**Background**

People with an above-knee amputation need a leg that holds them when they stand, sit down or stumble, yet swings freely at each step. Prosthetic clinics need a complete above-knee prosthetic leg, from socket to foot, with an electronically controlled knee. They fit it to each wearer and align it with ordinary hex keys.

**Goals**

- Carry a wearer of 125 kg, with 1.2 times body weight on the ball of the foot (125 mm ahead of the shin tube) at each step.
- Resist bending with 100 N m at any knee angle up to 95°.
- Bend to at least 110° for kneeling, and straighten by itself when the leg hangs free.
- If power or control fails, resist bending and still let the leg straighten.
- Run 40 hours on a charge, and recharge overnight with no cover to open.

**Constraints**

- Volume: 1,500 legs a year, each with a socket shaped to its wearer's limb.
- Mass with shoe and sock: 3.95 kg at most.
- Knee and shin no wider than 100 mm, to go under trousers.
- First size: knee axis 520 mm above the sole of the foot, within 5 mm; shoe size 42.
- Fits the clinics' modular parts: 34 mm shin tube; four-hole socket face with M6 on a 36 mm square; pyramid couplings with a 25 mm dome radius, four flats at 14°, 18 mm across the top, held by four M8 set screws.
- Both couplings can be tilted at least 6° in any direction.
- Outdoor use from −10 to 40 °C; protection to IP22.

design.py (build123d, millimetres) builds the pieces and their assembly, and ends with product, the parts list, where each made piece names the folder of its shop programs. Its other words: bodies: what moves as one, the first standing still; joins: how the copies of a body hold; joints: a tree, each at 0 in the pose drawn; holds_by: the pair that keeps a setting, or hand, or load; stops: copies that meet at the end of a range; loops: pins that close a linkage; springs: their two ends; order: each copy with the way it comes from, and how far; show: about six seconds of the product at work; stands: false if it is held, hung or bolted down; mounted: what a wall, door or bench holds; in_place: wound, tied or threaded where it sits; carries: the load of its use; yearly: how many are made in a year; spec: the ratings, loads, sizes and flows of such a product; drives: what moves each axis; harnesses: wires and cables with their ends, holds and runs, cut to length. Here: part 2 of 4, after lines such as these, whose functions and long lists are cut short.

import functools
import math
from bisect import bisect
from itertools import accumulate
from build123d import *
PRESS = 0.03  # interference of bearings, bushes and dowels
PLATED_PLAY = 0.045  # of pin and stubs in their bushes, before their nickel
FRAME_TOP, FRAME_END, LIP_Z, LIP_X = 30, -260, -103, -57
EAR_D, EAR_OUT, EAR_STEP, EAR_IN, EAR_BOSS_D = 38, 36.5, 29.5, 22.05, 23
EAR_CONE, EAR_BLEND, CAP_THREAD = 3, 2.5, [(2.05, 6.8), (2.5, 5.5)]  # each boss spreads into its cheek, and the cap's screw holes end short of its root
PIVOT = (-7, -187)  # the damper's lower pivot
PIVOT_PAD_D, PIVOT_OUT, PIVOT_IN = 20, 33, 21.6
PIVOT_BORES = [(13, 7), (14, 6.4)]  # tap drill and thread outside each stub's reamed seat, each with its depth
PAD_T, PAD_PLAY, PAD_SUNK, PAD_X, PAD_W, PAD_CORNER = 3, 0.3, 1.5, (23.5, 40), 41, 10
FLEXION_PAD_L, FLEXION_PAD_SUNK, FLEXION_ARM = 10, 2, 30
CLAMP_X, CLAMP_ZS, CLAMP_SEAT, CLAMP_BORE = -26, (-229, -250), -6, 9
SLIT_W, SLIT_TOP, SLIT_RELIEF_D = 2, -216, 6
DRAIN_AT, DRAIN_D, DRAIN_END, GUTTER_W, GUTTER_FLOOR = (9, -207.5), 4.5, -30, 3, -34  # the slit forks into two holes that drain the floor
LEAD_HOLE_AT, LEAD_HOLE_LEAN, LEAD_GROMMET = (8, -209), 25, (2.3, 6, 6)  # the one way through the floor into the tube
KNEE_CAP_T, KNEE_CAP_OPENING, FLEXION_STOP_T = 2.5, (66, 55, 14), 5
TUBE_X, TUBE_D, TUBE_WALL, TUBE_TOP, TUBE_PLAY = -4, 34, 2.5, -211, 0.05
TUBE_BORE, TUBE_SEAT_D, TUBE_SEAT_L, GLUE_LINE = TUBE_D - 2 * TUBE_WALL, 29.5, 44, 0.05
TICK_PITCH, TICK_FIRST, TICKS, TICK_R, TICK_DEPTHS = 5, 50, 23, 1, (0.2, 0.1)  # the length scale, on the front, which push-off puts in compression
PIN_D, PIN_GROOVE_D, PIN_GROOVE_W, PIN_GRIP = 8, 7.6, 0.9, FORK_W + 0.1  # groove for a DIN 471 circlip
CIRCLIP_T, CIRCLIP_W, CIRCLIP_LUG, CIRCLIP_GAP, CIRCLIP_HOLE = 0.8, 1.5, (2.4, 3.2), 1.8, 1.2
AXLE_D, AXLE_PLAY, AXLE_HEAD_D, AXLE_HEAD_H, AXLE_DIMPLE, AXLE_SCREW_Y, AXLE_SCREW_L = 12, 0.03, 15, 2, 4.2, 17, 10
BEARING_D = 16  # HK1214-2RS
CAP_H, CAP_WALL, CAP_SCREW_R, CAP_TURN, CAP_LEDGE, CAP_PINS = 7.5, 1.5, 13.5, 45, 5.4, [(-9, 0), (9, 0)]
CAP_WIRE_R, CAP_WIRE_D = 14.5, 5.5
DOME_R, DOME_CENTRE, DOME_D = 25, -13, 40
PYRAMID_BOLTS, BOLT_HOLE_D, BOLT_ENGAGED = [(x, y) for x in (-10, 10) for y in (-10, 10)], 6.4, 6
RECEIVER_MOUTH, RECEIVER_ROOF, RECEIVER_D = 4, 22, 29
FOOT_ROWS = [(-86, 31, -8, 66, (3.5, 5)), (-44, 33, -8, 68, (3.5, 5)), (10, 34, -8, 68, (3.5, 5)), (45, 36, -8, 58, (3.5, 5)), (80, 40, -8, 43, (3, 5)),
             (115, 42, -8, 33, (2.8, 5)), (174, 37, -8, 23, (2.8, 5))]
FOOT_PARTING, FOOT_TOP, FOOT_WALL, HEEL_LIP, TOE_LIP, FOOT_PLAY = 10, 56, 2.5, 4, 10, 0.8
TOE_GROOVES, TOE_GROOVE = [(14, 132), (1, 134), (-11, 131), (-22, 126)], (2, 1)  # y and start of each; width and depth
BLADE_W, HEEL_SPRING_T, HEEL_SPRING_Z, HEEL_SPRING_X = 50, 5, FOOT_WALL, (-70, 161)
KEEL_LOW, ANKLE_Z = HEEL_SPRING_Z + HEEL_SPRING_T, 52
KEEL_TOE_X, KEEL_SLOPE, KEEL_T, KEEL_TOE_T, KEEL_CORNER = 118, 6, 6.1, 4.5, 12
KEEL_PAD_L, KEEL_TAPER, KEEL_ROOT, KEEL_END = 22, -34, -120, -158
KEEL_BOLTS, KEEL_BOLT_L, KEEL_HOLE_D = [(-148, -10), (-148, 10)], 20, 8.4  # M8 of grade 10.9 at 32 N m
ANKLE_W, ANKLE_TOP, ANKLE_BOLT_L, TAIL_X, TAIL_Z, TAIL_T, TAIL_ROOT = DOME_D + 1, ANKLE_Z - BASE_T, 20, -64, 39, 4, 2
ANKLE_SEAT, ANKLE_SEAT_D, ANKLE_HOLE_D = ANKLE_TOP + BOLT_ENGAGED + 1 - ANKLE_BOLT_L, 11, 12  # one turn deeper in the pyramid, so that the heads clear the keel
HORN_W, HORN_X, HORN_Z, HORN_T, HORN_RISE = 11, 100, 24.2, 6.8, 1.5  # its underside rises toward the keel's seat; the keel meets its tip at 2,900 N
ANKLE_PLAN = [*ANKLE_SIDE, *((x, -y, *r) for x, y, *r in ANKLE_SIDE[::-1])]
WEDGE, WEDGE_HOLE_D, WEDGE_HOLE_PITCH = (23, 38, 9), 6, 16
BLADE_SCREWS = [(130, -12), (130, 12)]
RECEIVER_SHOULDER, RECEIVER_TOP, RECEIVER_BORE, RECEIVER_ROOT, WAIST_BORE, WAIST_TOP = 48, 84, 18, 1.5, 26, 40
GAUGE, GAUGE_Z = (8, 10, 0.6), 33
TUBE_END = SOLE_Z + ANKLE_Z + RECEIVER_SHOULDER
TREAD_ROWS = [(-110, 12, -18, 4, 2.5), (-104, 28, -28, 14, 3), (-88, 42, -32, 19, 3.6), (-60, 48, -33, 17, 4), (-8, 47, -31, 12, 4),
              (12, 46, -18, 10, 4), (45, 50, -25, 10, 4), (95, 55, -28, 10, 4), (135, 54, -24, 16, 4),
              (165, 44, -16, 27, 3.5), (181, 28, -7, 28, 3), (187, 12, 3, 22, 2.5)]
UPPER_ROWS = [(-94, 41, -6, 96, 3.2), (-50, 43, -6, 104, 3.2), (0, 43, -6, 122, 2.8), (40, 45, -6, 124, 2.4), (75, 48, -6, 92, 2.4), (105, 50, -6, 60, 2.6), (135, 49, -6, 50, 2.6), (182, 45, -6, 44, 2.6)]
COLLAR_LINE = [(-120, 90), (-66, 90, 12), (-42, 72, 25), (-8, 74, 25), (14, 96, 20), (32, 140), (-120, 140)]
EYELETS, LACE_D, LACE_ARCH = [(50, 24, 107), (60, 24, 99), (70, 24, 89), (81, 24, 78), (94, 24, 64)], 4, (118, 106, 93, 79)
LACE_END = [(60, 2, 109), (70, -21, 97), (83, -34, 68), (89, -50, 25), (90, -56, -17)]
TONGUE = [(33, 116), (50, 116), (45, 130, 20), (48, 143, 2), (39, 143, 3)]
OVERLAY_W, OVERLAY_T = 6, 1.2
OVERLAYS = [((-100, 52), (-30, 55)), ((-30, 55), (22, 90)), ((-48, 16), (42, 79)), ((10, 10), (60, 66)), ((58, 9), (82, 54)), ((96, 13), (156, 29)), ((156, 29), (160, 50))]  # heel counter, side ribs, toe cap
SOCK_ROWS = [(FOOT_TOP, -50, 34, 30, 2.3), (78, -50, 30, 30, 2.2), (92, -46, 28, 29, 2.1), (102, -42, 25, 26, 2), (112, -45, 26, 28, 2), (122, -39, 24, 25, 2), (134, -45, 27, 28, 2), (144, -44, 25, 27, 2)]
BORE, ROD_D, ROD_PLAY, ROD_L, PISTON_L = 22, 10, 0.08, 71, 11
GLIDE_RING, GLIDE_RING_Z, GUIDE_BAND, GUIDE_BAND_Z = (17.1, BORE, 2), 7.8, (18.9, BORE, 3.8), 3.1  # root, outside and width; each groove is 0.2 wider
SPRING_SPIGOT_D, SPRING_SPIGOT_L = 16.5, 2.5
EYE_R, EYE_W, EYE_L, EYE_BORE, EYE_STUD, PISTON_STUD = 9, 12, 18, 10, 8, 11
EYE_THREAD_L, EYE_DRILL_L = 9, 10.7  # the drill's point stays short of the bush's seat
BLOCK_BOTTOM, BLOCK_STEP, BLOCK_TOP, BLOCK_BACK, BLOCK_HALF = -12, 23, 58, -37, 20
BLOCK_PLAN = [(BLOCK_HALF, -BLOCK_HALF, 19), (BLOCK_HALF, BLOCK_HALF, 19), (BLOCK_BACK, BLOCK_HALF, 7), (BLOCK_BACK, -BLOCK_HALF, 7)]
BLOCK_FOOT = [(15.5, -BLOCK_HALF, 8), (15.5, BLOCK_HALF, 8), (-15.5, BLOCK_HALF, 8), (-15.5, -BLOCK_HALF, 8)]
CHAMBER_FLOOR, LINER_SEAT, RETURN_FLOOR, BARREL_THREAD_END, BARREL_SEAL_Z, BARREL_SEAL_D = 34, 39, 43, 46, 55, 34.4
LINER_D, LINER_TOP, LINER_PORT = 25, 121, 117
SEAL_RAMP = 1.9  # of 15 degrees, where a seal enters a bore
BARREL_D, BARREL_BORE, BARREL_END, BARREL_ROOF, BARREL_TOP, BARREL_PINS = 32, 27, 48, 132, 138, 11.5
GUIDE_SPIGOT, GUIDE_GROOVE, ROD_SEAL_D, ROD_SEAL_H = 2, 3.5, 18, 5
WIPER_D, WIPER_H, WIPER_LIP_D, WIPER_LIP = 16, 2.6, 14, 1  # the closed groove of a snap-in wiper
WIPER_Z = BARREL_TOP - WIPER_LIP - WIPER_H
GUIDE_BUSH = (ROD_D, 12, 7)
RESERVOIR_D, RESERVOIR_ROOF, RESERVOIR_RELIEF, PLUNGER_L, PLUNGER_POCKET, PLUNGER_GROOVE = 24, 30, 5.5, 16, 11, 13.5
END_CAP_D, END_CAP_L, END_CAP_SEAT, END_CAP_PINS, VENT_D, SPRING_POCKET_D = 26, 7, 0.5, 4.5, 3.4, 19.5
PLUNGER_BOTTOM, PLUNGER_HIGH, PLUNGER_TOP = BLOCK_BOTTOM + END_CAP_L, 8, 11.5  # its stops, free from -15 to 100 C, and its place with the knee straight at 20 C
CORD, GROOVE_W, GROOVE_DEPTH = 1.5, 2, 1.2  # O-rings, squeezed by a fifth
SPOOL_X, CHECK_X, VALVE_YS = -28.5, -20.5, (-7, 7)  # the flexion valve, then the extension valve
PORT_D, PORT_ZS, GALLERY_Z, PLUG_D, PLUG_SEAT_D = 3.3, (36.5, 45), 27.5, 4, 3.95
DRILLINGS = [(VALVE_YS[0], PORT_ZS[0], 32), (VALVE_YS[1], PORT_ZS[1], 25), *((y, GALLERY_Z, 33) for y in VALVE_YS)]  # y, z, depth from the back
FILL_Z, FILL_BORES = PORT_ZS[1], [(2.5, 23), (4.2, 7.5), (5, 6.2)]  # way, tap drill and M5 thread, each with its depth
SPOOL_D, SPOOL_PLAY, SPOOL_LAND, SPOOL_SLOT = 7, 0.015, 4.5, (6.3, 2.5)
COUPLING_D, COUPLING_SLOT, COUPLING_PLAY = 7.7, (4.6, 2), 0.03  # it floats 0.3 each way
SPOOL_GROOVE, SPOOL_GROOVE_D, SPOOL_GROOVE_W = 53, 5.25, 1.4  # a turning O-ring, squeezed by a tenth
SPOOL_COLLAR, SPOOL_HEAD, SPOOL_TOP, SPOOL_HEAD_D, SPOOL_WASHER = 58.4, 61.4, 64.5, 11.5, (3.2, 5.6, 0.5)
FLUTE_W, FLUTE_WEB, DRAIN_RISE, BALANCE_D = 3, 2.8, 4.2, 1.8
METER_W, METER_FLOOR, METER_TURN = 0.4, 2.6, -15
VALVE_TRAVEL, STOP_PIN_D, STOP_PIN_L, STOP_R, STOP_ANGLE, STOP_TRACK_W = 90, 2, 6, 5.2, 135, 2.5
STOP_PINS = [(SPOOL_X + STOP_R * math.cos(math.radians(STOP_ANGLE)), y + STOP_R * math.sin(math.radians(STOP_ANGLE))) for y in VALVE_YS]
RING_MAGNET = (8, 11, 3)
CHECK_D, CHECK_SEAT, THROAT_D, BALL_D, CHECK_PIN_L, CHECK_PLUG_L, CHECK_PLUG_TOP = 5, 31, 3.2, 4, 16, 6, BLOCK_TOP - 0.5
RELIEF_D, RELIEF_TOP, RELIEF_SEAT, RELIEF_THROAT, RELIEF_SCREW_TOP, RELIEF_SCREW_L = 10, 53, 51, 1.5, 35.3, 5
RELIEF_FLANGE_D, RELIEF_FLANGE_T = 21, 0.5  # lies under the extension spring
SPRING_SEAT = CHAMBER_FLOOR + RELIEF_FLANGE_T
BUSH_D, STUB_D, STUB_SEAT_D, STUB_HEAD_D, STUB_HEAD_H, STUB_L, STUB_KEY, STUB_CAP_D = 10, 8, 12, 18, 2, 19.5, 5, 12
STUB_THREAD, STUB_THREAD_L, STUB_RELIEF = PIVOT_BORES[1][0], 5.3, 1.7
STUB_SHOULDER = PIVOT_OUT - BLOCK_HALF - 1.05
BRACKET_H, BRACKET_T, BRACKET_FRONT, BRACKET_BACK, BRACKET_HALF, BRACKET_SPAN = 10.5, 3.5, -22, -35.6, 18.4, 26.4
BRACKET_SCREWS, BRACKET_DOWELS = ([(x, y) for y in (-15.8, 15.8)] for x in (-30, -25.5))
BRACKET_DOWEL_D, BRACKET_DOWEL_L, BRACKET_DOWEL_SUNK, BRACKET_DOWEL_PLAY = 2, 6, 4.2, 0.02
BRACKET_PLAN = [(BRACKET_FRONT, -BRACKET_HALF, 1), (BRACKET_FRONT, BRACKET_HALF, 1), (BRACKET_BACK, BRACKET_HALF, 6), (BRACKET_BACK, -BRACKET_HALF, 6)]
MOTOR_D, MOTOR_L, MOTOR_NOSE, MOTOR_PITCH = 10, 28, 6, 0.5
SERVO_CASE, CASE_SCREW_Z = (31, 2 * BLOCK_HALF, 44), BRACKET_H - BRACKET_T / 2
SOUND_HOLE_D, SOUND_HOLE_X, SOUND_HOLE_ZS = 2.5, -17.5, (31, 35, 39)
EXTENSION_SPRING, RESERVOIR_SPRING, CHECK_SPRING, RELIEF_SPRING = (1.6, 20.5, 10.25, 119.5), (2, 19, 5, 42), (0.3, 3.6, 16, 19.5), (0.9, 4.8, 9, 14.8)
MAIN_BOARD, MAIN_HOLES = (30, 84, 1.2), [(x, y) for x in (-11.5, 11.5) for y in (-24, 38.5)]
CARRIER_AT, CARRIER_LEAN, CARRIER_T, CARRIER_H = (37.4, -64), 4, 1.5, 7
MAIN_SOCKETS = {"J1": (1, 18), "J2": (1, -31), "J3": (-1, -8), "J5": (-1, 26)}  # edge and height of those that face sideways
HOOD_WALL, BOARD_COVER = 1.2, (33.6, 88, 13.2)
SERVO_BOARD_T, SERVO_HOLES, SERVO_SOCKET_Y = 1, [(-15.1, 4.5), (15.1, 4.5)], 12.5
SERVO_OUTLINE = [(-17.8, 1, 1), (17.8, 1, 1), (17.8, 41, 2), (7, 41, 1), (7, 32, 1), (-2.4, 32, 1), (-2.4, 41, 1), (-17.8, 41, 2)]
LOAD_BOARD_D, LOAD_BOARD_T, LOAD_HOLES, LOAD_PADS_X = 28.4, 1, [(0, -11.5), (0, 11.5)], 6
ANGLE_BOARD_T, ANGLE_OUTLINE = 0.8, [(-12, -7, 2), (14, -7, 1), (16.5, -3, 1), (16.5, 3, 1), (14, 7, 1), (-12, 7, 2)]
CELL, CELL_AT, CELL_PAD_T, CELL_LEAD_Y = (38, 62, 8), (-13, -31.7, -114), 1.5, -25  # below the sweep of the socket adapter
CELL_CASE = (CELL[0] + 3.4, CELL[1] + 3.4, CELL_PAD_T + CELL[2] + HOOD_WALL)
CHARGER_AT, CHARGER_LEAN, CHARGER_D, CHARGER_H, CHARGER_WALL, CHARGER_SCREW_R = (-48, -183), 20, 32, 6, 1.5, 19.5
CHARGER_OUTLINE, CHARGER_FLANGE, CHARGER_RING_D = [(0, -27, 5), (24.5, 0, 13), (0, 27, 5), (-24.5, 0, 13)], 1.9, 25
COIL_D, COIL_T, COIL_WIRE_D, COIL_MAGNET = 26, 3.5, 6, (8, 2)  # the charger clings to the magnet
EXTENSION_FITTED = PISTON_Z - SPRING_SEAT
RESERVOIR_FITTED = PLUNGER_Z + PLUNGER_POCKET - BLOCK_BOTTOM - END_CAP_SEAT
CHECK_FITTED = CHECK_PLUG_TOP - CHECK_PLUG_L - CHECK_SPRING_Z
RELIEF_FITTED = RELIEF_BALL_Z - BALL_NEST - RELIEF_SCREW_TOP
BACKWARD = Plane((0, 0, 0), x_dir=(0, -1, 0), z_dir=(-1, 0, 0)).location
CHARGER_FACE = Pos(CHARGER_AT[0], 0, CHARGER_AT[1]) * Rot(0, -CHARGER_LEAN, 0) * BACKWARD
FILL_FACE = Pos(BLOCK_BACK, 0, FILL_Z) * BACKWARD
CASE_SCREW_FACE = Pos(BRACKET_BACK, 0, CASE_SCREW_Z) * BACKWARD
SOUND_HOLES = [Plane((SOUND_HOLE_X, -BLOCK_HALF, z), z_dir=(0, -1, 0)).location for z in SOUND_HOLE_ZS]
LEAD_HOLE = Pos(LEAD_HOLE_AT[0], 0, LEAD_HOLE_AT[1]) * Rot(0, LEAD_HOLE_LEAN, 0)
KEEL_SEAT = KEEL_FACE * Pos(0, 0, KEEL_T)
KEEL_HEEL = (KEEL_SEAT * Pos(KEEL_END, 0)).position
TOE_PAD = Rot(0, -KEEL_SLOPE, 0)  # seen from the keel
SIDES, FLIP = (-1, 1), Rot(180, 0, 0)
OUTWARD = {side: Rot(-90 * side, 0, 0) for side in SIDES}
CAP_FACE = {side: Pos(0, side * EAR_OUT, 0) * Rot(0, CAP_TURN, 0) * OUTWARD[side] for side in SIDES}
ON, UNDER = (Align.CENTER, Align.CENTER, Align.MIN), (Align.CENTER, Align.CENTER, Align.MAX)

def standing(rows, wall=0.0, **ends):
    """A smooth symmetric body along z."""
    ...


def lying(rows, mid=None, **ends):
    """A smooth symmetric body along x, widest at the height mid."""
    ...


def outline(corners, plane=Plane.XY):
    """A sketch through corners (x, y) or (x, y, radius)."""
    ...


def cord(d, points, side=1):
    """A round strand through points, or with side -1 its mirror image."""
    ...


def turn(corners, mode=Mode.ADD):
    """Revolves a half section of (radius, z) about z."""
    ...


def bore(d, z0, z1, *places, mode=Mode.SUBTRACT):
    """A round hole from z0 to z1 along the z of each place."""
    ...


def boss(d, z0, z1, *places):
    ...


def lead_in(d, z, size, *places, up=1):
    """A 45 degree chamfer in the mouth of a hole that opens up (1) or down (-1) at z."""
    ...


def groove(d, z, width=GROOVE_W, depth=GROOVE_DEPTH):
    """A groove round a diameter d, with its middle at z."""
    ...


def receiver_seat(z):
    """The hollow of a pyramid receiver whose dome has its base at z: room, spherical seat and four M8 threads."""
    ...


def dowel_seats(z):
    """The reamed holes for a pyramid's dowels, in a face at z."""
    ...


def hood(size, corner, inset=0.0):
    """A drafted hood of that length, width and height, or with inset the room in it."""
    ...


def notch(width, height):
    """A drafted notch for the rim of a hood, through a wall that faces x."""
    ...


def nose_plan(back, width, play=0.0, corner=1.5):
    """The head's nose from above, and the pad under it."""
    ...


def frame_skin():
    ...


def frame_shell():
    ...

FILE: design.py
def make_frame():
    shell = frame_shell()
    clamps = [Pos(CLAMP_X, 0, z) * OUTWARD[1] for z in CLAMP_ZS]
    stubs = [Pos(PIVOT[0], 0, PIVOT[1]) * OUTWARD[side] for side in SIDES]
    with BuildPart() as frame:
        add(shell)
        bore(TUBE_D + TUBE_PLAY, FRAME_END, TUBE_TOP, (TUBE_X, 0))
        lead_in(TUBE_D + TUBE_PLAY, FRAME_END, 0.8, (TUBE_X, 0), up=-1)
        with Locations((TUBE_X - 25, 0, SLIT_TOP)):
            Box(30, SLIT_W, 60, align=UNDER, mode=Mode.SUBTRACT)
        bore(SLIT_RELIEF_D, 0, 45, Pos(TUBE_X, 0, SLIT_TOP) * BACKWARD)
        for side in SIDES:
            bore(DRAIN_D, 0, 20, Pos(DRAIN_END, side * DRAIN_AT[0], DRAIN_AT[1]) * BACKWARD)
            with BuildSketch(Plane.YZ.offset(GUTTER_FLOOR)):
                SlotCenterPoint((side * DRAIN_AT[0] / 2, (DRAIN_AT[1] + SLIT_TOP) / 2), (0, SLIT_TOP), GUTTER_W)
            extrude(amount=-10, mode=Mode.SUBTRACT)
        bore(LEAD_GROMMET[1], -5, 5, LEAD_HOLE)
        bore(5, 0, 30, *clamps)
        bore(5.5, -30, 0, *clamps)
        bore(CLAMP_BORE, -30, CLAMP_SEAT, *clamps)
        bore(BEARING_D - PRESS, -40, 40, OUTWARD[1])
        bore(STUB_SEAT_D, -40, 40, stubs[1])
        for d, depth in PIVOT_BORES:
            bore(d, PIVOT_OUT - depth, 40, *stubs)
        for face in CAP_FACE.values():
            lead_in(BEARING_D, 0, 0.5, face)
            for d, depth in CAP_THREAD:
                bore(d, -depth, 0, *[face * Pos(0, way * CAP_SCREW_R) for way in SIDES])
        bore(CAP_WIRE_D, EAR_IN - EAR_OUT, 0, CAP_FACE[1] * Pos(CAP_WIRE_R, 0))
        bore(2.5, -7, 0, *[CHARGER_FACE * Pos(0, way * CHARGER_SCREW_R) for way in SIDES])
        bore(COIL_WIRE_D, -9, 0, CHARGER_FACE)
    return frame.part


def frame_section(z):
    return section(frame_skin(), Plane.XY.offset(z), mode=Mode.PRIVATE).moved(Pos(0, 0, -z))


def make_knee_cap():
    rim = frame_skin().faces().sort_by(Axis.Z)[-1].moved(Pos(0, 0, -FRAME_TOP))
    with BuildPart() as cap:
        extrude(rim, KNEE_CAP_T, dir=(0, 0, 1))
        fillet(cap.edges().group_by(Axis.Z)[-1], 1.8)
        split(bisect_by=Plane.YZ.offset(-2))
        with BuildSketch():
            RectangleRounded(*KNEE_CAP_OPENING)
        extrude(amount=KNEE_CAP_T, mode=Mode.SUBTRACT)
        with Locations((35.3, 0, 0)):
            Box(1.5, 22, 2.5, align=UNDER)  # locating lip
    return cap.part


def make_flexion_stop():
    """A bumper for a socket that is full behind, or tilted back, and so meets the calf before the knee's own stop."""
    lip = frame_section(LIP_Z)
    with BuildPart() as stop:
        extrude(lip, FLEXION_STOP_T, dir=(0, 0, 1))
        with Locations((LIP_X - 10.3, 0, 0)):
            Box(20, 40, 20, mode=Mode.INTERSECT)
    return stop.part


def make_extension_pad():
    """Polyurethane of 95 Shore A, thin, wide and half sunk in its pocket."""
    with BuildPart() as pad:
        extrude(outline(nose_plan(PAD_X[0], PAD_W)), PAD_T, taper=1)
    return pad.part


def make_flexion_pad():
    """The knee's own stop, whatever socket is fitted."""
    with BuildPart() as pad:
        with BuildSketch():
            RectangleRounded(FLEXION_PAD_L, PAD_W, 2)
        extrude(amount=PAD_T, taper=1)
    return pad.part


def cup_room(d, h, wall):
    """The hollow of a round moulded cup."""
    with BuildPart() as room:
        turn([(0, 0), (d / 2 - wall, 0), (d / 2 - wall - 0.2, h - wall, 0.6), (0, h - wall)])
    return room.part


def make_axle_cap():
    room, screws = cup_room(EAR_D, CAP_H, CAP_WALL), [(0, way * CAP_SCREW_R) for way in SIDES]
    with BuildPart() as cap:
        turn([(0, 0), (EAR_D / 2, 0), (EAR_D / 2 - 0.3, CAP_H, 2), (0, CAP_H)])
        add(room, mode=Mode.SUBTRACT)
        with Locations(*screws):
            Cone(2.6, 2.75, CAP_H - CAP_WALL, align=ON)
        boss(2.6, CAP_LEDGE, CAP_H - CAP_WALL, *CAP_PINS)
        boss(1.8, CAP_LEDGE - 1.5, CAP_LEDGE, *CAP_PINS)
        bore(2.8, 0, CAP_H, *screws)
        lead_in(2.8, CAP_H, 1.4, *screws)
    return cap.part


def make_charger_cover():
    room, screws = cup_room(CHARGER_D, CHARGER_H, CHARGER_WALL), [(0, way * CHARGER_SCREW_R) for way in SIDES]
    with BuildPart() as cover:
        extrude(outline(CHARGER_OUTLINE), CHARGER_FLANGE)
        fillet(cover.edges().group_by(Axis.Z)[-1], 1)
        turn([(0, 0), (CHARGER_D / 2, 0), (CHARGER_D / 2 - 0.3, CHARGER_H, 2), (0, CHARGER_H)])
        add(room, mode=Mode.SUBTRACT)
        with Locations((0, 0, CHARGER_H + 0.3)):
            Torus(CHARGER_RING_D / 2, 0.6, mode=Mode.SUBTRACT)
        bore(2.8, 0, CHARGER_FLANGE, *screws)
        lead_in(2.8, CHARGER_FLANGE, 1.4, *screws)
    return cover.part


def make_board_carrier():
    with BuildPart() as carrier:
        with BuildSketch():
            RectangleRounded(*MAIN_BOARD[:2], 3)
        extrude(amount=CARRIER_T)
        with Locations(*MAIN_HOLES):
            Cone(2.4, 2.25, CARRIER_H, align=ON)
        with Locations(*[(x, y, CARRIER_H) for x, y in MAIN_HOLES]):
            Cone(0.83, 0.89, 5.9, align=UNDER, mode=Mode.SUBTRACT)
    return carrier.part


def cover_windows():
    """The notches for the plugs: four in the sides, and one across the lower end."""
    height = BOARD_COVER[2] - 1.7
    return [*(Pos(side * BOARD_COVER[0] / 2, y) * notch(9, height) for side, y in MAIN_SOCKETS.values()), Pos(0, -BOARD_COVER[1] / 2) * Rot(0, 0, 90) * notch(20, height)]


def make_board_cover():
    """Sheds drips off the main board and keeps fingers from it."""
    outside, room, windows = hood(BOARD_COVER, 3), hood(BOARD_COVER, 3, HOOD_WALL), cover_windows()
    board = CARRIER_H + MAIN_BOARD[2] - CARRIER_T
    with BuildPart() as cover:
        add(outside)
        add([room, *windows], mode=Mode.SUBTRACT)
        with Locations(*[(x, y, board) for x, y in MAIN_HOLES]):
            Cone(2.2, 2.3, BOARD_COVER[2] - HOOD_WALL - board, align=ON)
            Cone(1.2, 1.28, BOARD_COVER[2] - board, align=ON, mode=Mode.SUBTRACT)
    return cover.part


def make_main_board():
    with BuildPart() as board:
        with BuildSketch():
            RectangleRounded(*MAIN_BOARD[:2], 1.5)
        extrude(amount=MAIN_BOARD[2])
        bore(2.4, 0, MAIN_BOARD[2], *MAIN_HOLES)
    return board.part


def make_angle_board():
    with BuildPart() as board:
        extrude(outline(ANGLE_OUTLINE), ANGLE_BOARD_T)
        bore(2, 0, ANGLE_BOARD_T, *CAP_PINS)
    return board.part


def make_cell_pad():
    with BuildPart() as pad:
        with BuildSketch():
            RectangleRounded(*CELL[:2], 2)
        extrude(amount=CELL_PAD_T)
    return pad.part


def cell_window():
    return Pos(CELL_CASE[0] / 2, CELL_LEAD_Y) * notch(5, CELL_PAD_T + CELL[2] / 2 + 1.5)


def make_cell_case():
    """Guards the cell and holds it, unglued, on its foam pad, which gives as the cell swells."""
    outside, room, window = hood(CELL_CASE, 2.2), hood(CELL_CASE, 2.2, HOOD_WALL), cell_window()
    with BuildPart() as case:
        add(outside)
        add([room, window], mode=Mode.SUBTRACT)
    return case.part


def make_pivot_stub():
    """A plain seat next to the journal takes the damper's force; the thread draws the head home."""
    r, seat, thread, head = (STUB_D - PLATED_PLAY) / 2, (STUB_SEAT_D - 0.03) / 2, STUB_THREAD / 2, STUB_HEAD_D / 2
    with BuildPart() as stub:
        turn([(0, -STUB_L), (r - 0.6, -STUB_L), (r, 0.6 - STUB_L), (r, -STUB_SHOULDER, 0.8), (seat - 0.4, -STUB_SHOULDER), (seat, 0.4 - STUB_SHOULDER),
              (seat, -STUB_THREAD_L), (thread - 0.6, -STUB_THREAD_L), (thread, 0.6 - STUB_THREAD_L),
              (thread, 0), (head, 0), (head, 1), (head - 2.5, STUB_HEAD_H), (0, STUB_HEAD_H)])
        groove(STUB_THREAD, -STUB_RELIEF / 2, STUB_RELIEF, 0.7)
        with BuildSketch(Plane.XY.offset(STUB_HEAD_H)):
            RegularPolygon(STUB_KEY / 2, 6, major_radius=False)
        extrude(amount=-4, mode=Mode.SUBTRACT)
        bore(STUB_KEY - 0.05, STUB_HEAD_H - 6, STUB_HEAD_H)
    return stub.part


def tube_ticks():
    """The middle of each tick's round groove."""
    return [(TUBE_D / 2 + TICK_R - TICK_DEPTHS[n % 2], 0, TICK_FIRST + n * TICK_PITCH) for n in range(TICKS)]


def make_tube():
    with BuildPart() as tube:
        boss(TUBE_D, 0, TUBE_TOP - TUBE_END)
        chamfer(tube.edges().sort_by(Axis.Z)[-1], 0.5)
        bore(TUBE_BORE, 0, TUBE_TOP - TUBE_END)
        bore(TUBE_SEAT_D, 0, TUBE_SEAT_L)
        lead_in(TUBE_SEAT_D, 0, RECEIVER_ROOT - 0.1, up=-1)
        bore(2 * TICK_R, -5, 5, *[Pos(tick) * OUTWARD[1] for tick in tube_ticks()])
    return tube.part


def make_tube_receiver():
    """All load passes the waist between the screws and the tube's end, and the strain gauges lie inside it."""
    spigot, waist, inside = TUBE_SEAT_D / 2 - GLUE_LINE, WAIST_BORE / 2, RECEIVER_BORE / 2
    with BuildPart() as receiver:
        turn([(waist, RECEIVER_MOUTH), (22, RECEIVER_MOUTH), (24.5, 10), (24.5, 19), (TUBE_D / 2, 27, 5), (TUBE_D / 2, RECEIVER_SHOULDER), (spigot, RECEIVER_SHOULDER, RECEIVER_ROOT),
              (spigot, RECEIVER_TOP - 1), (spigot - 0.5, RECEIVER_TOP), (inside, RECEIVER_TOP), (inside, WAIST_TOP + 5), (waist, WAIST_TOP, 3)])
        receiver_seat(0)
        bore(2, RECEIVER_TOP - 5, RECEIVER_TOP, *LOAD_HOLES)
        bore(1.6, RECEIVER_TOP - 6, RECEIVER_TOP, *LOAD_HOLES)
    return receiver.part


def make_load_board():
    with BuildPart() as board:
        boss(LOAD_BOARD_D, 0, LOAD_BOARD_T)
        bore(2.2, 0, LOAD_BOARD_T, *LOAD_HOLES)
    return board.part


# Foot

def blade_plan(ends, width, corner):
    with BuildSketch(mode=Mode.PRIVATE) as sketch, Locations((sum(ends) / 2, 0)):
        RectangleRounded(ends[1] - ends[0], width, corner)
    return sketch.sketch


def keel_outline():
    """The keel from the side: its underside forward, then its top backward."""
    slope = math.radians(KEEL_SLOPE)
    tip = KEEL_PAD_L * math.tan(slope)
    return outline([(KEEL_END, 0), (0, 0), (KEEL_PAD_L, tip), (KEEL_PAD_L, tip + KEEL_TOE_T / math.cos(slope)), (-KEEL_TOE_T * math.tan(slope / 2), KEEL_TOE_T),
                    (KEEL_TAPER, KEEL_TOE_T), (KEEL_ROOT, KEEL_T), (KEEL_END, KEEL_T)], Plane.XZ)


def toe_holes():
    return [TOE_PAD * Pos(x - KEEL_TOE_X, y, KEEL_TOE_T) for x, y in BLADE_SCREWS]


def make_keel_spring():
    """The forefoot's leaf, tapered to an even stress."""
    with BuildPart() as keel:
        extrude(keel_outline(), BLADE_W / 2, both=True)
        extrude(blade_plan((KEEL_END, KEEL_PAD_L), BLADE_W, KEEL_CORNER), 2 * KEEL_T, mode=Mode.INTERSECT)
        bore(KEEL_HOLE_D, 0, KEEL_T, *KEEL_BOLTS)
        bore(6.6, -KEEL_T, 0, *toe_holes())
    return keel.part


def ankle_outline():
    """The ankle block from the side. The keel's seat rolls off into the horn, so that no edge bears on the leaf."""
    slope, back = math.tan(math.radians(KEEL_SLOPE)), KEEL_HEEL
    return outline([(TAIL_X, TAIL_Z), (back.X, TAIL_Z, TAIL_ROOT), (back.X, back.Z), (back.X + (back.Z - HORN_Z - HORN_RISE) / slope, HORN_Z + HORN_RISE, 100), (HORN_X, HORN_Z, 3), (HORN_X, HORN_Z + HORN_T, 1),
                    (60, ANKLE_TOP - 6, 60), (DOME_D / 2 + 4, ANKLE_TOP, 30), (back.X, ANKLE_TOP, 30), (TAIL_X, TAIL_Z + TAIL_T)], Plane.XZ)


def make_ankle_block():
    """Carries the pyramid and clamps the keel's root. Its tail bears on the heel wedge, and its horn backs the keel in an overload."""
    with BuildPart() as block:
        extrude(ankle_outline(), ANKLE_W / 2, both=True)
        extrude(outline(ANKLE_PLAN), ANKLE_TOP, mode=Mode.INTERSECT)
        bore(BOLT_HOLE_D, 0, ANKLE_TOP, *PYRAMID_BOLTS)
        bore(ANKLE_SEAT_D, 0, ANKLE_SEAT, *PYRAMID_BOLTS)
        bore(ANKLE_HOLE_D, 0, ANKLE_TOP)  # saves weight
        dowel_seats(ANKLE_TOP)
        bore(8, 0, ANKLE_TOP, *[KEEL_SEAT * Pos(bolt) for bolt in KEEL_BOLTS])
    return block.part


def make_heel_spring():
    with BuildPart() as spring:
        extrude(Pos(0, 0, HEEL_SPRING_Z) * blade_plan(HEEL_SPRING_X, BLADE_W - 2, 22), HEEL_SPRING_T)
        bore(6.6, 0, KEEL_LOW, *BLADE_SCREWS)
        lead_in(6.6, HEEL_SPRING_Z, 3.42, *BLADE_SCREWS, up=-1)
    return spring.part


def make_heel_wedge():
    """Rubber of 70 Shore A, 180 N/mm: it passes the heel strike from the heel spring to the ankle block's tail."""
    with BuildPart() as wedge:
        with BuildSketch():
            RectangleRounded(*WEDGE)
            with GridLocations(WEDGE_HOLE_PITCH, WEDGE_HOLE_PITCH, 1, 2):
                Circle(WEDGE_HOLE_D / 2, mode=Mode.SUBTRACT)
        extrude(amount=TAIL_Z - KEEL_LOW, taper=0.6)
    return wedge.part


@functools.cache
def foot_skin(inset=0.0):
    """The foot's shape on its flat sole, or with inset the room in it."""
    skin = lying(FOOT_ROWS, FOOT_PARTING, wall=inset, start=(26, "dome"), end=(30, "dome"))
    with BuildPart() as foot:
        add(skin)
        split(bisect_by=Plane.XY.offset(FOOT_TOP), keep=Keep.BOTTOM)
        split(bisect_by=Plane.XY.offset(inset))
    return foot.part


def foot_outside():
    skin = foot_skin()
    toes = [Pos(x + 25, y, FOOT_PARTING + 1) * Box(50, TOE_GROOVE[0], 30, align=ON) - foot_skin(TOE_GROOVE[1]) for y, x in TOE_GROOVES]
    with BuildPart() as foot:
        add(skin)
        add(toes, mode=Mode.SUBTRACT)
    return foot.part


def foot_room():
    hollow = foot_skin(FOOT_WALL)
    with BuildPart() as room:
        add(hollow)
        with Locations((HEEL_SPRING_X[0] + HEEL_LIP - 15, 0, KEEL_LOW), (HEEL_SPRING_X[1] - TOE_LIP + 15, 0, KEEL_LOW)):
            Box(30, 80, FOOT_WALL - 0.3, align=ON, mode=Mode.SUBTRACT)
        with Locations((HEEL_SPRING_X[0] - FOOT_PLAY - 10, 0, 0), (HEEL_SPRING_X[1] + FOOT_PLAY + 10, 0, 0)):
            Box(20, 80, KEEL_LOW + 1, align=ON, mode=Mode.SUBTRACT)  # hold the heel spring lengthwise
    return room.part


def make_foot_body():
    """A soft shell, stretched over the springs, which flex freely in it; the heel spring's tip goes under a lip in its toe, and one in its heel snaps over the other end."""
    outside, room = foot_outside(), foot_room()
    with BuildPart() as foot:
        add(outside)
        add(room, mode=Mode.SUBTRACT)
    return foot.part


def trainer_overlays():
    proud = lying([(x - OVERLAY_T * (x < -90) + OVERLAY_T * (x > 180), half + OVERLAY_T, low, high + OVERLAY_T, n) for x, half, low, high, n in UPPER_ROWS], 4, start=(34, "dome"), end=(40, "dome"))
    with BuildPart() as overlays:
        with BuildSketch(Plane.XZ):
            for start, end in OVERLAYS:
                SlotCenterPoint((Vector(start) + Vector(end)) / 2, end, OVERLAY_W)
        extrude(amount=60, both=True)
        add(proud, mode=Mode.INTERSECT)
    return overlays.part


def make_trainer():
    tread, overlays = lying(TREAD_ROWS), trainer_overlays()
    upper = lying(UPPER_ROWS, 4, start=(34, "dome"), end=(40, "dome"))
    room = lying([(x + 5 * (x < -90) - 5 * (x > 180), half - 4, -20, high - 4, n) for x, half, _, high, n in UPPER_ROWS], 6, start=(30, "dome"), end=(35, "dome"))
    room = room.split(Plane.XY)
    laces = [cord(LACE_D, [a, ((a[0] + b[0]) / 2, 0, z + side / 2), (b[0], -b[1], b[2])], side) for a, b, z in zip(EYELETS, EYELETS[1:], LACE_ARCH) for side in SIDES]
    laces.append(cord(LACE_D, LACE_END))
    with BuildPart() as trainer:
        add(upper)
        add(overlays)
        extrude(outline(COLLAR_LINE, Plane.XZ), 60, both=True, mode=Mode.SUBTRACT)
        extrude(outline([(-90, 40), (-80, 40), (-75, 100, 3), (-86, 100, 3)], Plane.XZ), 9, both=True)  # heel tab
        extrude(outline(TONGUE, Plane.XZ), 14, both=True)
        add(tread)
        for lace in laces:
            add(lace)
        add(room, mode=Mode.SUBTRACT)
    return trainer.part


def make_sock():
    outside, inside = standing(SOCK_ROWS), standing(SOCK_ROWS, 2.5)
    with BuildPart() as sock:
        add(outside)
        add(inside, mode=Mode.SUBTRACT)
    return sock.part

# Damper

def make_valve_block():
    spools, checks = ([(x, y) for y in VALVE_YS] for x in (SPOOL_X, CHECK_X))
    with BuildPart() as block:
        extrude(outline(BLOCK_PLAN, Plane.XY.offset(BLOCK_STEP)), BLOCK_TOP - BLOCK_STEP)
        extrude(outline(BLOCK_FOOT, Plane.XY.offset(BLOCK_BOTTOM)), BLOCK_STEP - BLOCK_BOTTOM)
        for d, floor in ((BORE, CHAMBER_FLOOR), (LINER_D, LINER_SEAT), (BARREL_D - 1, RETURN_FLOOR), (BARREL_D, BARREL_THREAD_END), (BARREL_SEAL_D, BARREL_SEAL_Z)):
            bore(d, floor, BLOCK_TOP)
        for d, roof in ((RESERVOIR_D, RESERVOIR_ROOF), (END_CAP_D - 1, RESERVOIR_RELIEF), (END_CAP_D, BLOCK_BOTTOM + END_CAP_L + 1.5)):
            bore(d, BLOCK_BOTTOM, roof)
        lead_in(BARREL_SEAL_D, BLOCK_TOP, 0.5)
        with Locations((0, 0, RESERVOIR_RELIEF)):
            Cone((END_CAP_D - 1) / 2, RESERVOIR_D / 2, SEAL_RAMP, align=ON, mode=Mode.SUBTRACT)
        bore(RELIEF_D, RESERVOIR_ROOF, CHAMBER_FLOOR)
        bore(BUSH_D - PRESS, -BLOCK_HALF, BLOCK_HALF, OUTWARD[1])
        for side in SIDES:
            lead_in(BUSH_D, BLOCK_HALF, 0.5, OUTWARD[side])
        bore(SPOOL_D, GALLERY_Z + 1, BLOCK_TOP, *spools)
        bore(SPOOL_D - 0.2, GALLERY_Z, BLOCK_TOP, *spools)
        lead_in(SPOOL_D, BLOCK_TOP, 0.5, *spools)
        bore(6, CHECK_PLUG_TOP - CHECK_PLUG_L - 1.5, BLOCK_TOP, *checks)
        bore(CHECK_D, CHECK_SEAT, BLOCK_TOP, *checks)
        bore(THROAT_D, GALLERY_Z, BLOCK_TOP, *checks)
        for y, z, depth in DRILLINGS:
            bore(PORT_D, -depth, 0, Pos(BLOCK_BACK, y, z) * BACKWARD)
            bore(PLUG_SEAT_D, -PLUG_D, 0, Pos(BLOCK_BACK, y, z) * BACKWARD)
        for d, depth in FILL_BORES:
            bore(d, -depth, 0, FILL_FACE)
        bore(2.5, BLOCK_TOP - 6.5, BLOCK_TOP, *BRACKET_SCREWS)
        bore(2.05, BLOCK_TOP - 8, BLOCK_TOP, *BRACKET_SCREWS)
        bore(BRACKET_DOWEL_D, BLOCK_TOP - BRACKET_DOWEL_SUNK, BLOCK_TOP, *BRACKET_DOWELS)
        bore(BRACKET_DOWEL_D - 0.1, BLOCK_TOP - BRACKET_DOWEL_SUNK - 1, BLOCK_TOP, *BRACKET_DOWELS)
    return block.part


def make_barrel():
    r, inside, flange = BARREL_D / 2, BARREL_BORE / 2, BLOCK_TOP + 0.2
    pilot, gland = (BARREL_SEAL_D - 0.06) / 2, BARREL_SEAL_Z + GROOVE_W
    with BuildPart() as barrel:
        turn([(inside + 0.5, BARREL_END), (r - 0.6, BARREL_END), (r, BARREL_END + 0.6), (r, gland), (pilot, gland), (pilot, flange),
              (r + 2, flange), (r + 2, flange + 1.3), (r, flange + 3.3),
              (r, BARREL_TOP - 2), (r - 2, BARREL_TOP), (0, BARREL_TOP), (0, BARREL_ROOF), (inside, BARREL_ROOF), (inside, BARREL_END + 1.5)])
        bore(ROD_D + 0.2, BARREL_ROOF, BARREL_TOP)
        bore(WIPER_LIP_D, WIPER_Z, BARREL_TOP)
        lead_in(WIPER_LIP_D, BARREL_TOP, 0.3)
        bore(WIPER_D, WIPER_Z, WIPER_Z + WIPER_H)
        bore(2.5, BARREL_TOP - 2.5, BARREL_TOP, *[(0, side * BARREL_PINS) for side in SIDES])  # for a pin spanner
    return barrel.part


def make_cylinder_liner():
    with BuildPart() as liner:
        boss(LINER_D - 0.05, LINER_SEAT, LINER_TOP)
        bore(BORE, LINER_SEAT, LINER_TOP)
        chamfer(liner.edges().filter_by(GeomType.CIRCLE), 0.3)
        with Locations((0, 0, LINER_SEAT)):
            Cone(BORE / 2 + 0.5, BORE / 2, SEAL_RAMP, align=ON, mode=Mode.SUBTRACT)
        bore(PORT_D, -LINER_D, LINER_D, Pos(0, 0, LINER_PORT) * OUTWARD[1])
    return liner.part


def make_rod_guide():
    r, spigot, top = (BARREL_BORE - 0.06) / 2, (BORE - 0.08) / 2, BARREL_ROOF - LINER_TOP
    with BuildPart() as guide:
        turn([(0, -GUIDE_SPIGOT), (spigot - 0.5, -GUIDE_SPIGOT), (spigot, 0.5 - GUIDE_SPIGOT), (spigot, 0), (r, 0), (r, top - 0.8), (r - 0.8, top), (0, top)])
        bore(GUIDE_BUSH[1] - PRESS, -GUIDE_SPIGOT, top)
        bore(ROD_SEAL_D, top - ROD_SEAL_H - 0.5, top)
        lead_in(GUIDE_BUSH[1], top - ROD_SEAL_H - 0.5, 0.3)
        groove(BARREL_BORE, GUIDE_GROOVE)
    return guide.part


def make_piston():
    """Only its guide band and its glide ring touch the liner; its spigot centres the extension spring."""
    with BuildPart() as piston:
        boss(BORE - 0.3, 0, PISTON_L)
        chamfer(piston.edges().filter_by(GeomType.CIRCLE), 0.3)
        boss(SPRING_SPIGOT_D, -SPRING_SPIGOT_L, 0)
        chamfer(piston.edges().sort_by(Axis.Z)[0], 0.5)
        bore(8, -SPRING_SPIGOT_L, PISTON_L)
        for (root, _, width), z in ((GLIDE_RING, GLIDE_RING_Z), (GUIDE_BAND, GUIDE_BAND_Z)):
            groove(BORE, z, width + 0.2, (BORE - root) / 2)
    return piston.part


def make_relief_valve():
    """The body of the relief valve, from the chamber to the reservoir: 28 N hold the ball on its seat. Its collar centres the extension spring, which stands on its flange and holds it in."""
    r, collar, step = (RELIEF_D + PRESS) / 2, SPRING_SPIGOT_D / 2, SPRING_SEAT + SPRING_SPIGOT_L
    with BuildPart() as valve:
        turn([(0, RESERVOIR_ROOF), (r - 0.3, RESERVOIR_ROOF), (r, RESERVOIR_ROOF + 0.6), (r, CHAMBER_FLOOR), (RELIEF_FLANGE_D / 2, CHAMBER_FLOOR),
              (RELIEF_FLANGE_D / 2, SPRING_SEAT), (collar, SPRING_SEAT), (collar, step - 0.5), (collar - 0.5, step),
              (RELIEF_D / 2, step, 1), (RELIEF_D / 2, RELIEF_TOP - 0.5), (RELIEF_D / 2 - 0.5, RELIEF_TOP), (0, RELIEF_TOP)])
        groove(RELIEF_D, CHAMBER_FLOOR - 0.4, 0.8, 0.2)  # relief under the flange
        bore(RELIEF_THROAT, RELIEF_SEAT, RELIEF_TOP)
        bore(CHECK_D, RESERVOIR_ROOF, RELIEF_SEAT)
        bore(6, RESERVOIR_ROOF, RELIEF_SCREW_TOP + 3)
    return valve.part


def make_piston_rod():
    r = (ROD_D - ROD_PLAY) / 2
    with BuildPart() as rod:
        turn([(0, -PISTON_STUD), (3.2, -PISTON_STUD), (4, 0.8 - PISTON_STUD), (4, 0), (r, 0), (r, ROD_L - 1.5), (r - 0.5, ROD_L), (3, ROD_L),
              (3, ROD_L + EYE_STUD - 0.6), (2.4, ROD_L + EYE_STUD), (0, ROD_L + EYE_STUD)])
        groove(8, -1, 2, 0.8)
        groove(6, ROD_L + 0.75, 1.5, 0.65)
    return rod.part


def eye_outline():
    with BuildSketch(Plane.XZ, mode=Mode.PRIVATE) as sketch:
        Circle(EYE_R)
        Rectangle(13, EYE_L, align=(Align.CENTER, Align.MAX))
        fillet([v for v in sketch.vertices() if -EYE_R < v.Y < -1], 5)
    return sketch.sketch


def make_rod_eye():
    with BuildPart() as eye:
        extrude(eye_outline(), EYE_W / 2, both=True)
        bore(EYE_BORE - PRESS, -EYE_W, EYE_W, OUTWARD[1])
        for side in SIDES:
            lead_in(EYE_BORE, EYE_W / 2, 0.5, OUTWARD[side])
        bore(6, -EYE_L, EYE_THREAD_L - EYE_L)
        bore(5, -EYE_L, EYE_DRILL_L - EYE_L)
    return eye.part


def make_reservoir_plunger():
    with BuildPart() as plunger:
        boss(RESERVOIR_D - 0.2, 0, PLUNGER_L)
        chamfer(plunger.edges().filter_by(GeomType.CIRCLE), 0.4)
        boss(14, PLUNGER_L, RESERVOIR_ROOF - PLUNGER_TOP)  # stops the seal short of the galleries
        bore(SPRING_POCKET_D, 0, PLUNGER_POCKET)
        bore(3, 0, PLUNGER_POCKET + 4.5)  # a rod draws the plunger to its place while the damper is filled
        bore(2.5, 0, PLUNGER_POCKET + 5.5)
        groove(RESERVOIR_D, PLUNGER_GROOVE)
    return plunger.part


def make_end_cap():
    r = END_CAP_D / 2
    with BuildPart() as cap:
        turn([(0, -1.5), (r + 1.5, -1.5), (r + 2, -1), (r + 2, 0), (r, 0), (r, END_CAP_L - 0.6), (r - 0.6, END_CAP_L), (0, END_CAP_L)])
        groove(END_CAP_D, 1, 2, 0.7)
        bore(SPRING_POCKET_D, END_CAP_SEAT, END_CAP_L)
        bore(VENT_D, -1.5, END_CAP_L)
        bore(2.5, -1.5, 1, *[(0, side * END_CAP_PINS) for side in SIDES])  # for a pin spanner
    return cap.part


def valve_spool(port):
    """Two flutes pass the oil of the swing from the port down to the gallery, and shut at 54 degrees; from there to 85 degrees a tapering slit meters the yield under load.
    A cross hole gives the back of the spool the port's pressure, so that it turns freely; a groove drains what leaks upward, and spares the O-ring."""
    r, collar, head, end = (SPOOL_D - SPOOL_PLAY) / 2, (RING_MAGNET[0] - 0.1) / 2, SPOOL_HEAD_D / 2, port - SPOOL_LAND
    track = CenterArc((0, 0), STOP_R, STOP_ANGLE - VALVE_TRAVEL, VALVE_TRAVEL)
    with BuildPart() as spool:
        turn([(0, end), (r - 0.4, end), (r, end + 0.4), (r, SPOOL_COLLAR), (collar, SPOOL_COLLAR), (collar, SPOOL_HEAD), (head, SPOOL_HEAD),
              (head, SPOOL_TOP - 0.3), (head - 0.3, SPOOL_TOP), (0, SPOOL_TOP)])
        groove(SPOOL_D, SPOOL_GROOVE, SPOOL_GROOVE_W, (SPOOL_D - SPOOL_GROOVE_D) / 2)
        for z in (port + DRAIN_RISE, SPOOL_COLLAR - 0.5):
            groove(SPOOL_D, z, 1, 0.4)
        with BuildSketch(Plane.XY.offset(end)), Locations(*[(side * (FLUTE_WEB + SPOOL_D) / 2, 0) for side in SIDES]):
            SlotOverall(SPOOL_D, FLUTE_W)
        extrude(amount=SPOOL_LAND + DRAIN_RISE, mode=Mode.SUBTRACT)
        with Locations(Rot(0, 0, METER_TURN) * Pos(METER_FLOOR + 1, 0, port)):
            Box(2, SPOOL_D, METER_W, mode=Mode.SUBTRACT)
        bore(BALANCE_D, -SPOOL_D, SPOOL_D, Pos(0, 0, port) * OUTWARD[1])
        with BuildSketch(Plane.XY.offset(SPOOL_TOP)):
            Rectangle(SPOOL_SLOT[0], SPOOL_HEAD_D + 1)  # for the coupling
            SlotArc(track, STOP_TRACK_W)  # for the stop pin
        extrude(amount=-SPOOL_SLOT[1], mode=Mode.SUBTRACT)
    return spool.part


def make_flexion_spool():
    return valve_spool(PORT_ZS[0])


def make_extension_spool():
    return valve_spool(PORT_ZS[1])


def make_valve_coupling():
    """An Oldham slider: it slides in the spool's slot one way, and on the two flats of the motor's shaft the other."""
    with BuildPart() as coupling:
        with BuildSketch():
            Circle(COUPLING_D / 2)
            Rectangle(SPOOL_SLOT[0] - COUPLING_PLAY, COUPLING_D + 1, mode=Mode.INTERSECT)
            SlotOverall(*COUPLING_SLOT, mode=Mode.SUBTRACT)
        extrude(amount=SPOOL_SLOT[1])
    return coupling.part


def make_motor_bracket():
    with BuildPart() as bracket:
        extrude(outline(BRACKET_PLAN), BRACKET_H)
        with Locations((SPOOL_X, 0, 0)):
            Box(30, BRACKET_SPAN, BRACKET_H - BRACKET_T, align=ON, mode=Mode.SUBTRACT)
        bore(MOTOR_NOSE, 0, BRACKET_H, *[(SPOOL_X, y) for y in VALVE_YS])
        bore(STOP_PIN_D, 0, BRACKET_H, *STOP_PINS)
        bore(2.7, 0, BRACKET_H, *BRACKET_SCREWS)
        bore(BRACKET_DOWEL_D + BRACKET_DOWEL_PLAY, 0, BRACKET_DOWEL_D, *BRACKET_DOWELS)
        bore(BRACKET_DOWEL_D - 0.1, 0, BRACKET_DOWEL_D + 0.5, *BRACKET_DOWELS)
        threads = [*(Pos(BRACKET_FRONT, y, z) * BACKWARD for y, z in SERVO_HOLES), CASE_SCREW_FACE * FLIP]
        bore(2, 0, 3.7, *threads)
        bore(1.6, 0, 4.6, *threads)
    return bracket.part


def case_hood(inset=0.0):
    return Pos(BLOCK_BACK + SERVO_CASE[0] / 2, 0) * hood(SERVO_CASE, 7, inset)


def case_window():
    """Where the case closes round the barrel, and the notch for the servo board's plug."""
    r, plug = BARREL_D / 2, Pos(BRACKET_FRONT + 3.2, BLOCK_HALF) * Rot(0, 0, 90) * notch(5.5, SERVO_SOCKET_Y + 4.5)
    with BuildPart() as barrel:
        turn([(0, 0), (r + 2.4, 0), (r + 2.3, 1.7), (r + 0.6, 3.6), (r + 0.1, SERVO_CASE[2]), (0, SERVO_CASE[2])])
    return [barrel.part, plug]


def case_blank():
    outside, room, windows = case_hood(), case_hood(HOOD_WALL), case_window()
    with BuildPart() as case:
        add(outside)
        add([room, *windows], mode=Mode.SUBTRACT)
    return case.part


def make_servo_case():
    blank = case_blank()
    with BuildPart() as case:
        add(blank)
        bore(2.2, -1, 3, CASE_SCREW_FACE)
        bore(SOUND_HOLE_D, -3, 0, *SOUND_HOLES)
    return case.part


def make_servo_board():
    with BuildPart() as board:
        extrude(outline(SERVO_OUTLINE), SERVO_BOARD_T)
        bore(2.2, 0, SERVO_BOARD_T, *SERVO_HOLES)
    return board.part


def make_ring(inside, outside, length):
    with BuildPart() as ring:
        boss(outside, 0, length)
        bore(inside, 0, length)
    return ring.part


def coil_spring(spring, fitted):
    return make_ring(spring[1] - 2 * spring[0], spring[1], fitted)


def make_extension_spring():
    return coil_spring(EXTENSION_SPRING, EXTENSION_FITTED)


def make_reservoir_spring():
    return coil_spring(RESERVOIR_SPRING, RESERVOIR_FITTED)


def make_check_spring():
    return coil_spring(CHECK_SPRING, CHECK_FITTED)


def make_relief_spring():
    return coil_spring(RELIEF_SPRING, RELIEF_FITTED)


# Bought parts

def key_socket(key, top, depth):
    with BuildSketch(Plane.XY.offset(top), mode=Mode.PRIVATE) as flats:
        RegularPolygon(key / 2, 6, major_radius=False)
    extrude(flats.sketch, -depth, mode=Mode.SUBTRACT)


def screw_tip(d, length):
    tip = min(0.12 * d, 0.6)
    return [(0, -length), (d / 2 - tip, -length), (d / 2, tip - length)]


def make_cap_screw(d, length):
    head, key = {2: (3.8, 1.5), 2.5: (4.5, 2), 5: (8.5, 4), 6: (10, 5)}[d]
    with BuildPart() as screw:
        turn([*screw_tip(d, length), (d / 2, 0), (head / 2, 0), (head / 2, 0.9 * d), (head / 2 - 0.1 * d, d), (0, d)])
        key_socket(key, d, 0.55 * d)
    return screw.part


def hexagon(flats, height):
    """A hexagon on z = 0, with its corners chamfered."""
    r, edge = flats / 2, 0.06 * flats
    with BuildPart(mode=Mode.PRIVATE) as head:
        with BuildSketch():
            RegularPolygon(r, 6, major_radius=False)
        extrude(amount=height)
        turn([(0, 0), (r - 0.05, 0), (1.16 * r, edge), (1.16 * r, height - edge), (r - 0.05, height), (0, height)], Mode.INTERSECT)
    return head.part


def make_keel_bolt():
    head = hexagon(13, 5.3)
    with BuildPart() as bolt:
        add(head)
        turn([*screw_tip(8, KEEL_BOLT_L), (4, 0), (0, 0)])
    return bolt.part


def make_foot_nut():
    flats = hexagon(10, 5.2)
    with BuildPart() as nut:
        add(flats)
        turn([(0, 5.2), (4.7, 5.2), (4, 7), (0, 7)])
        bore(6, 0, 7)
    return nut.part


def make_countersunk_screw(d, length):
    with BuildPart() as screw:
        turn([*screw_tip(d, length), (d / 2, -0.62 * d), (1.12 * d, 0), (0, 0)])
        key_socket({2.5: 1.5, 6: 4}[d], 0, 0.44 * d)
    return screw.part


def make_button_screw(d, length):
    with BuildPart() as screw:
        turn([*screw_tip(d, length), (d / 2, 0), (0.95 * d, 0), (0.95 * d, 0.08 * d), (0.72 * d, 0.4 * d, 0.6 * d), (0.38 * d, 0.55 * d), (0, 0.55 * d)])
        key_socket(0.6 * d, 0.55 * d, 0.34 * d)
    return screw.part


def make_tapping_screw():
    with BuildPart() as screw:
        turn([(0, -13), (0.2, -13), (1.1, -11.24), (1.1, 0), (2.1, 0), (2.1, 1.8, 0.7), (0, 1.8)])
        key_socket(1.5, 1.8, 1)
    return screw.part


def make_set_screw(d, length):
    with BuildPart() as screw:
        turn([*screw_tip(d, length), (d / 2, 0), (0, 0)])
        key_socket(d / 2, 0, 0.39 * length)
    return screw.part


def make_axle_screw():
    with BuildPart() as screw:
        turn([(0, -AXLE_SCREW_L), (0.4, -AXLE_SCREW_L), (2, 1.6 - AXLE_SCREW_L), (2, 0), (0, 0)])
        key_socket(2, 0, 2.5)
    return screw.part


def make_relief_screw():
    with BuildPart() as screw:
        boss(6, -RELIEF_SCREW_L, 0)
        chamfer(screw.edges().filter_by(GeomType.CIRCLE), 0.5)
        key_socket(3, 0, RELIEF_SCREW_L)
    return screw.part


def make_stub_cap():
    with BuildPart() as cap:
        turn([(0, 0), (STUB_CAP_D / 2, 0), (STUB_CAP_D / 2, 1.8, 1.4), (0, 1.8)])
        with BuildSketch():
            RegularPolygon((STUB_KEY + 0.1) / 2, 6, major_radius=False)
        extrude(amount=-3.5)
    return cap.part


def make_slug(d, length, edge):
    """A dowel, plug, magnet or potted unit."""
    with BuildPart() as slug:
        boss(d, 0, length)
        chamfer(slug.edges().filter_by(GeomType.CIRCLE), edge)
    return slug.part


def make_pin_clip():
    inner, across = PIN_GROOVE_D / 2, (CIRCLIP_GAP + CIRCLIP_LUG[0]) / 2
    outer = inner + CIRCLIP_LUG[1]
    with BuildPart() as clip:
        with BuildSketch():
            with Locations((0, 0.2 * CIRCLIP_W)):
                Circle(inner + 0.8 * CIRCLIP_W)
            Rectangle(CIRCLIP_GAP + 2 * CIRCLIP_LUG[0], outer, align=(Align.CENTER, Align.MAX))
            Circle(outer, mode=Mode.INTERSECT)
            Circle(inner, mode=Mode.SUBTRACT)
            Rectangle(CIRCLIP_GAP, outer + 1, align=(Align.CENTER, Align.MAX), mode=Mode.SUBTRACT)
            with Locations(*[(side * across, -math.sqrt((outer - CIRCLIP_HOLE) ** 2 - across ** 2)) for side in SIDES]):
                Circle(CIRCLIP_HOLE / 2, mode=Mode.SUBTRACT)
        extrude(amount=CIRCLIP_T)
    return clip.part


def make_o_ring(inside, cord=CORD):
    with BuildPart() as ring:
        Torus((inside + cord) / 2, cord / 2)
    return ring.part


def make_guide_band():
    ring = make_ring(*GUIDE_BAND)
    with BuildPart() as band:
        add(ring)
        with Locations(Pos(BORE / 2, 0, GUIDE_BAND[2] / 2) * Rot(30, 0, 0)):
            Box(6, 1.2, 8, mode=Mode.SUBTRACT)  # scarf cut
    return band.part


def make_check_ball():
    with BuildPart() as ball:
        Sphere(BALL_D / 2)
    return ball.part


def make_rod_seal():
    r, out, h = ROD_D / 2, ROD_SEAL_D / 2, ROD_SEAL_H
    with BuildPart() as seal:
        turn([(r + 0.2, 0), (out - 0.2, 0), (out - 0.2, 2), (out + 0.3, 4), (out - 0.5, h), (r + 2.8, h), (r + 2, 2.8), (r + 1.2, h), (r + 0.5, h), (r - 0.3, 4), (r + 0.2, 2)])
    return seal.part


def make_rod_wiper():
    r, foot, neck, top = ROD_D / 2, WIPER_D / 2 + 0.1, WIPER_LIP_D / 2 - 0.1, WIPER_H + WIPER_LIP
    with BuildPart() as wiper:
        turn([(r + 0.5, 0), (foot - 0.4, 0), (foot, 0.4), (foot, WIPER_H), (neck, WIPER_H), (neck, top), (r + 0.3, top + 1.4), (r - 0.2, top + 1.4), (r + 0.5, WIPER_H)])
    return wiper.part


def make_pivot_bush():
    with BuildPart() as bush:
        turn([(STUB_D / 2, -6.5), (BUSH_D / 2 - 0.2, -6.5), (BUSH_D / 2, -5.9), (BUSH_D / 2, 0), (7.5, 0), (7.5, 1), (STUB_D / 2, 1, 0.9)])
    return bush.part


NEEDLE_BEARING_BORE = 12  # shaft diameter, inside the needles
NEEDLE_BEARING_OD = 16  # outside diameter, once pressed in
NEEDLE_BEARING_L = 14  # width
NEEDLE_BEARING_SEAL = 2  # width of the lip seal in each end
NEEDLE_BEARING_NEEDLE = 1.5  # needle diameter
NEEDLE_BEARING_N = 22  # needles
NEEDLE_BEARING_WALL = 0.5  # cup wall


def make_needle_bearing_cup():
    with BuildPart() as cup:
        Cylinder(NEEDLE_BEARING_OD / 2, NEEDLE_BEARING_L)
        fillet(cup.edges().filter_by(GeomType.CIRCLE), 0.8 * NEEDLE_BEARING_WALL)  # drawn and rolled over
        Cylinder(NEEDLE_BEARING_OD / 2 - NEEDLE_BEARING_WALL, NEEDLE_BEARING_L - 2 * NEEDLE_BEARING_WALL, mode=Mode.SUBTRACT)
        Cylinder(NEEDLE_BEARING_BORE / 2 + 0.2 * NEEDLE_BEARING_NEEDLE, NEEDLE_BEARING_L, mode=Mode.SUBTRACT)  # the lips keep the cage in
        lip, wall = NEEDLE_BEARING_BORE / 2, NEEDLE_BEARING_OD / 2 - NEEDLE_BEARING_WALL
        for side in SIDES:
            outer, middle, inner = (side * (NEEDLE_BEARING_L / 2 - NEEDLE_BEARING_WALL - share * NEEDLE_BEARING_SEAL) for share in (0, 0.5, 1))
            turn([(wall, outer), (lip + 0.4, outer), (lip, middle), (lip + 0.4, inner), (wall, inner)])
    return Pos(0, 0, NEEDLE_BEARING_L / 2) * cup.part


def make_needle_bearing_needles():
    middle, room = (NEEDLE_BEARING_BORE + NEEDLE_BEARING_NEEDLE) / 2, NEEDLE_BEARING_L - 2 * (NEEDLE_BEARING_WALL + NEEDLE_BEARING_SEAL)
    with BuildPart() as needles:
        Cylinder(middle + 0.25 * NEEDLE_BEARING_NEEDLE, room - 0.2)  # the cage
        Cylinder(middle - 0.2 * NEEDLE_BEARING_NEEDLE, room, mode=Mode.SUBTRACT)
        with PolarLocations(middle, NEEDLE_BEARING_N):
            Cylinder(NEEDLE_BEARING_NEEDLE / 2 - 0.01, room - 0.4 * NEEDLE_BEARING_NEEDLE - 0.6)
    return Pos(0, 0, NEEDLE_BEARING_L / 2) * needles.part


def make_valve_motor():
    """Coreless motor and planetary gearhead, with the shoulder of its threaded nose on z = 0."""
    with BuildPart() as motor:
        boss(MOTOR_D, -MOTOR_L, 0)
        chamfer(motor.edges().filter_by(GeomType.CIRCLE), 0.3)
        groove(MOTOR_D, -13, 0.3, 0.15)
        boss(MOTOR_NOSE, 0, BRACKET_T)
        bore(3.03, -1, BRACKET_T)
        bore(7.2, -3.1, -1)
    return motor.part


def make_valve_motor_shaft():
    with BuildPart() as shaft:
        boss(3, -2, BRACKET_T + 2.8)
        boss(7, -3.05, -1.05)  # the last planet carrier
        with Locations(*[(0, side * (COUPLING_SLOT[1] - COUPLING_PLAY + 1) / 2, BRACKET_T + 0.2) for side in SIDES]):
            Box(3, 1, 3, align=ON, mode=Mode.SUBTRACT)
    return shaft.part


def make_load_sensor():
    """A foil strain gauge under its sealing coat, as it lies on the waist's bore."""
    with BuildPart() as gauge:
        boss(WAIST_BORE, -GAUGE[1] / 2, GAUGE[1] / 2)
        bore(WAIST_BORE - 2 * GAUGE[2], -GAUGE[1], GAUGE[1])
        with Locations((WAIST_BORE / 2, 0, 0)):
            Box(6, *GAUGE[:2], mode=Mode.INTERSECT)
    return gauge.part
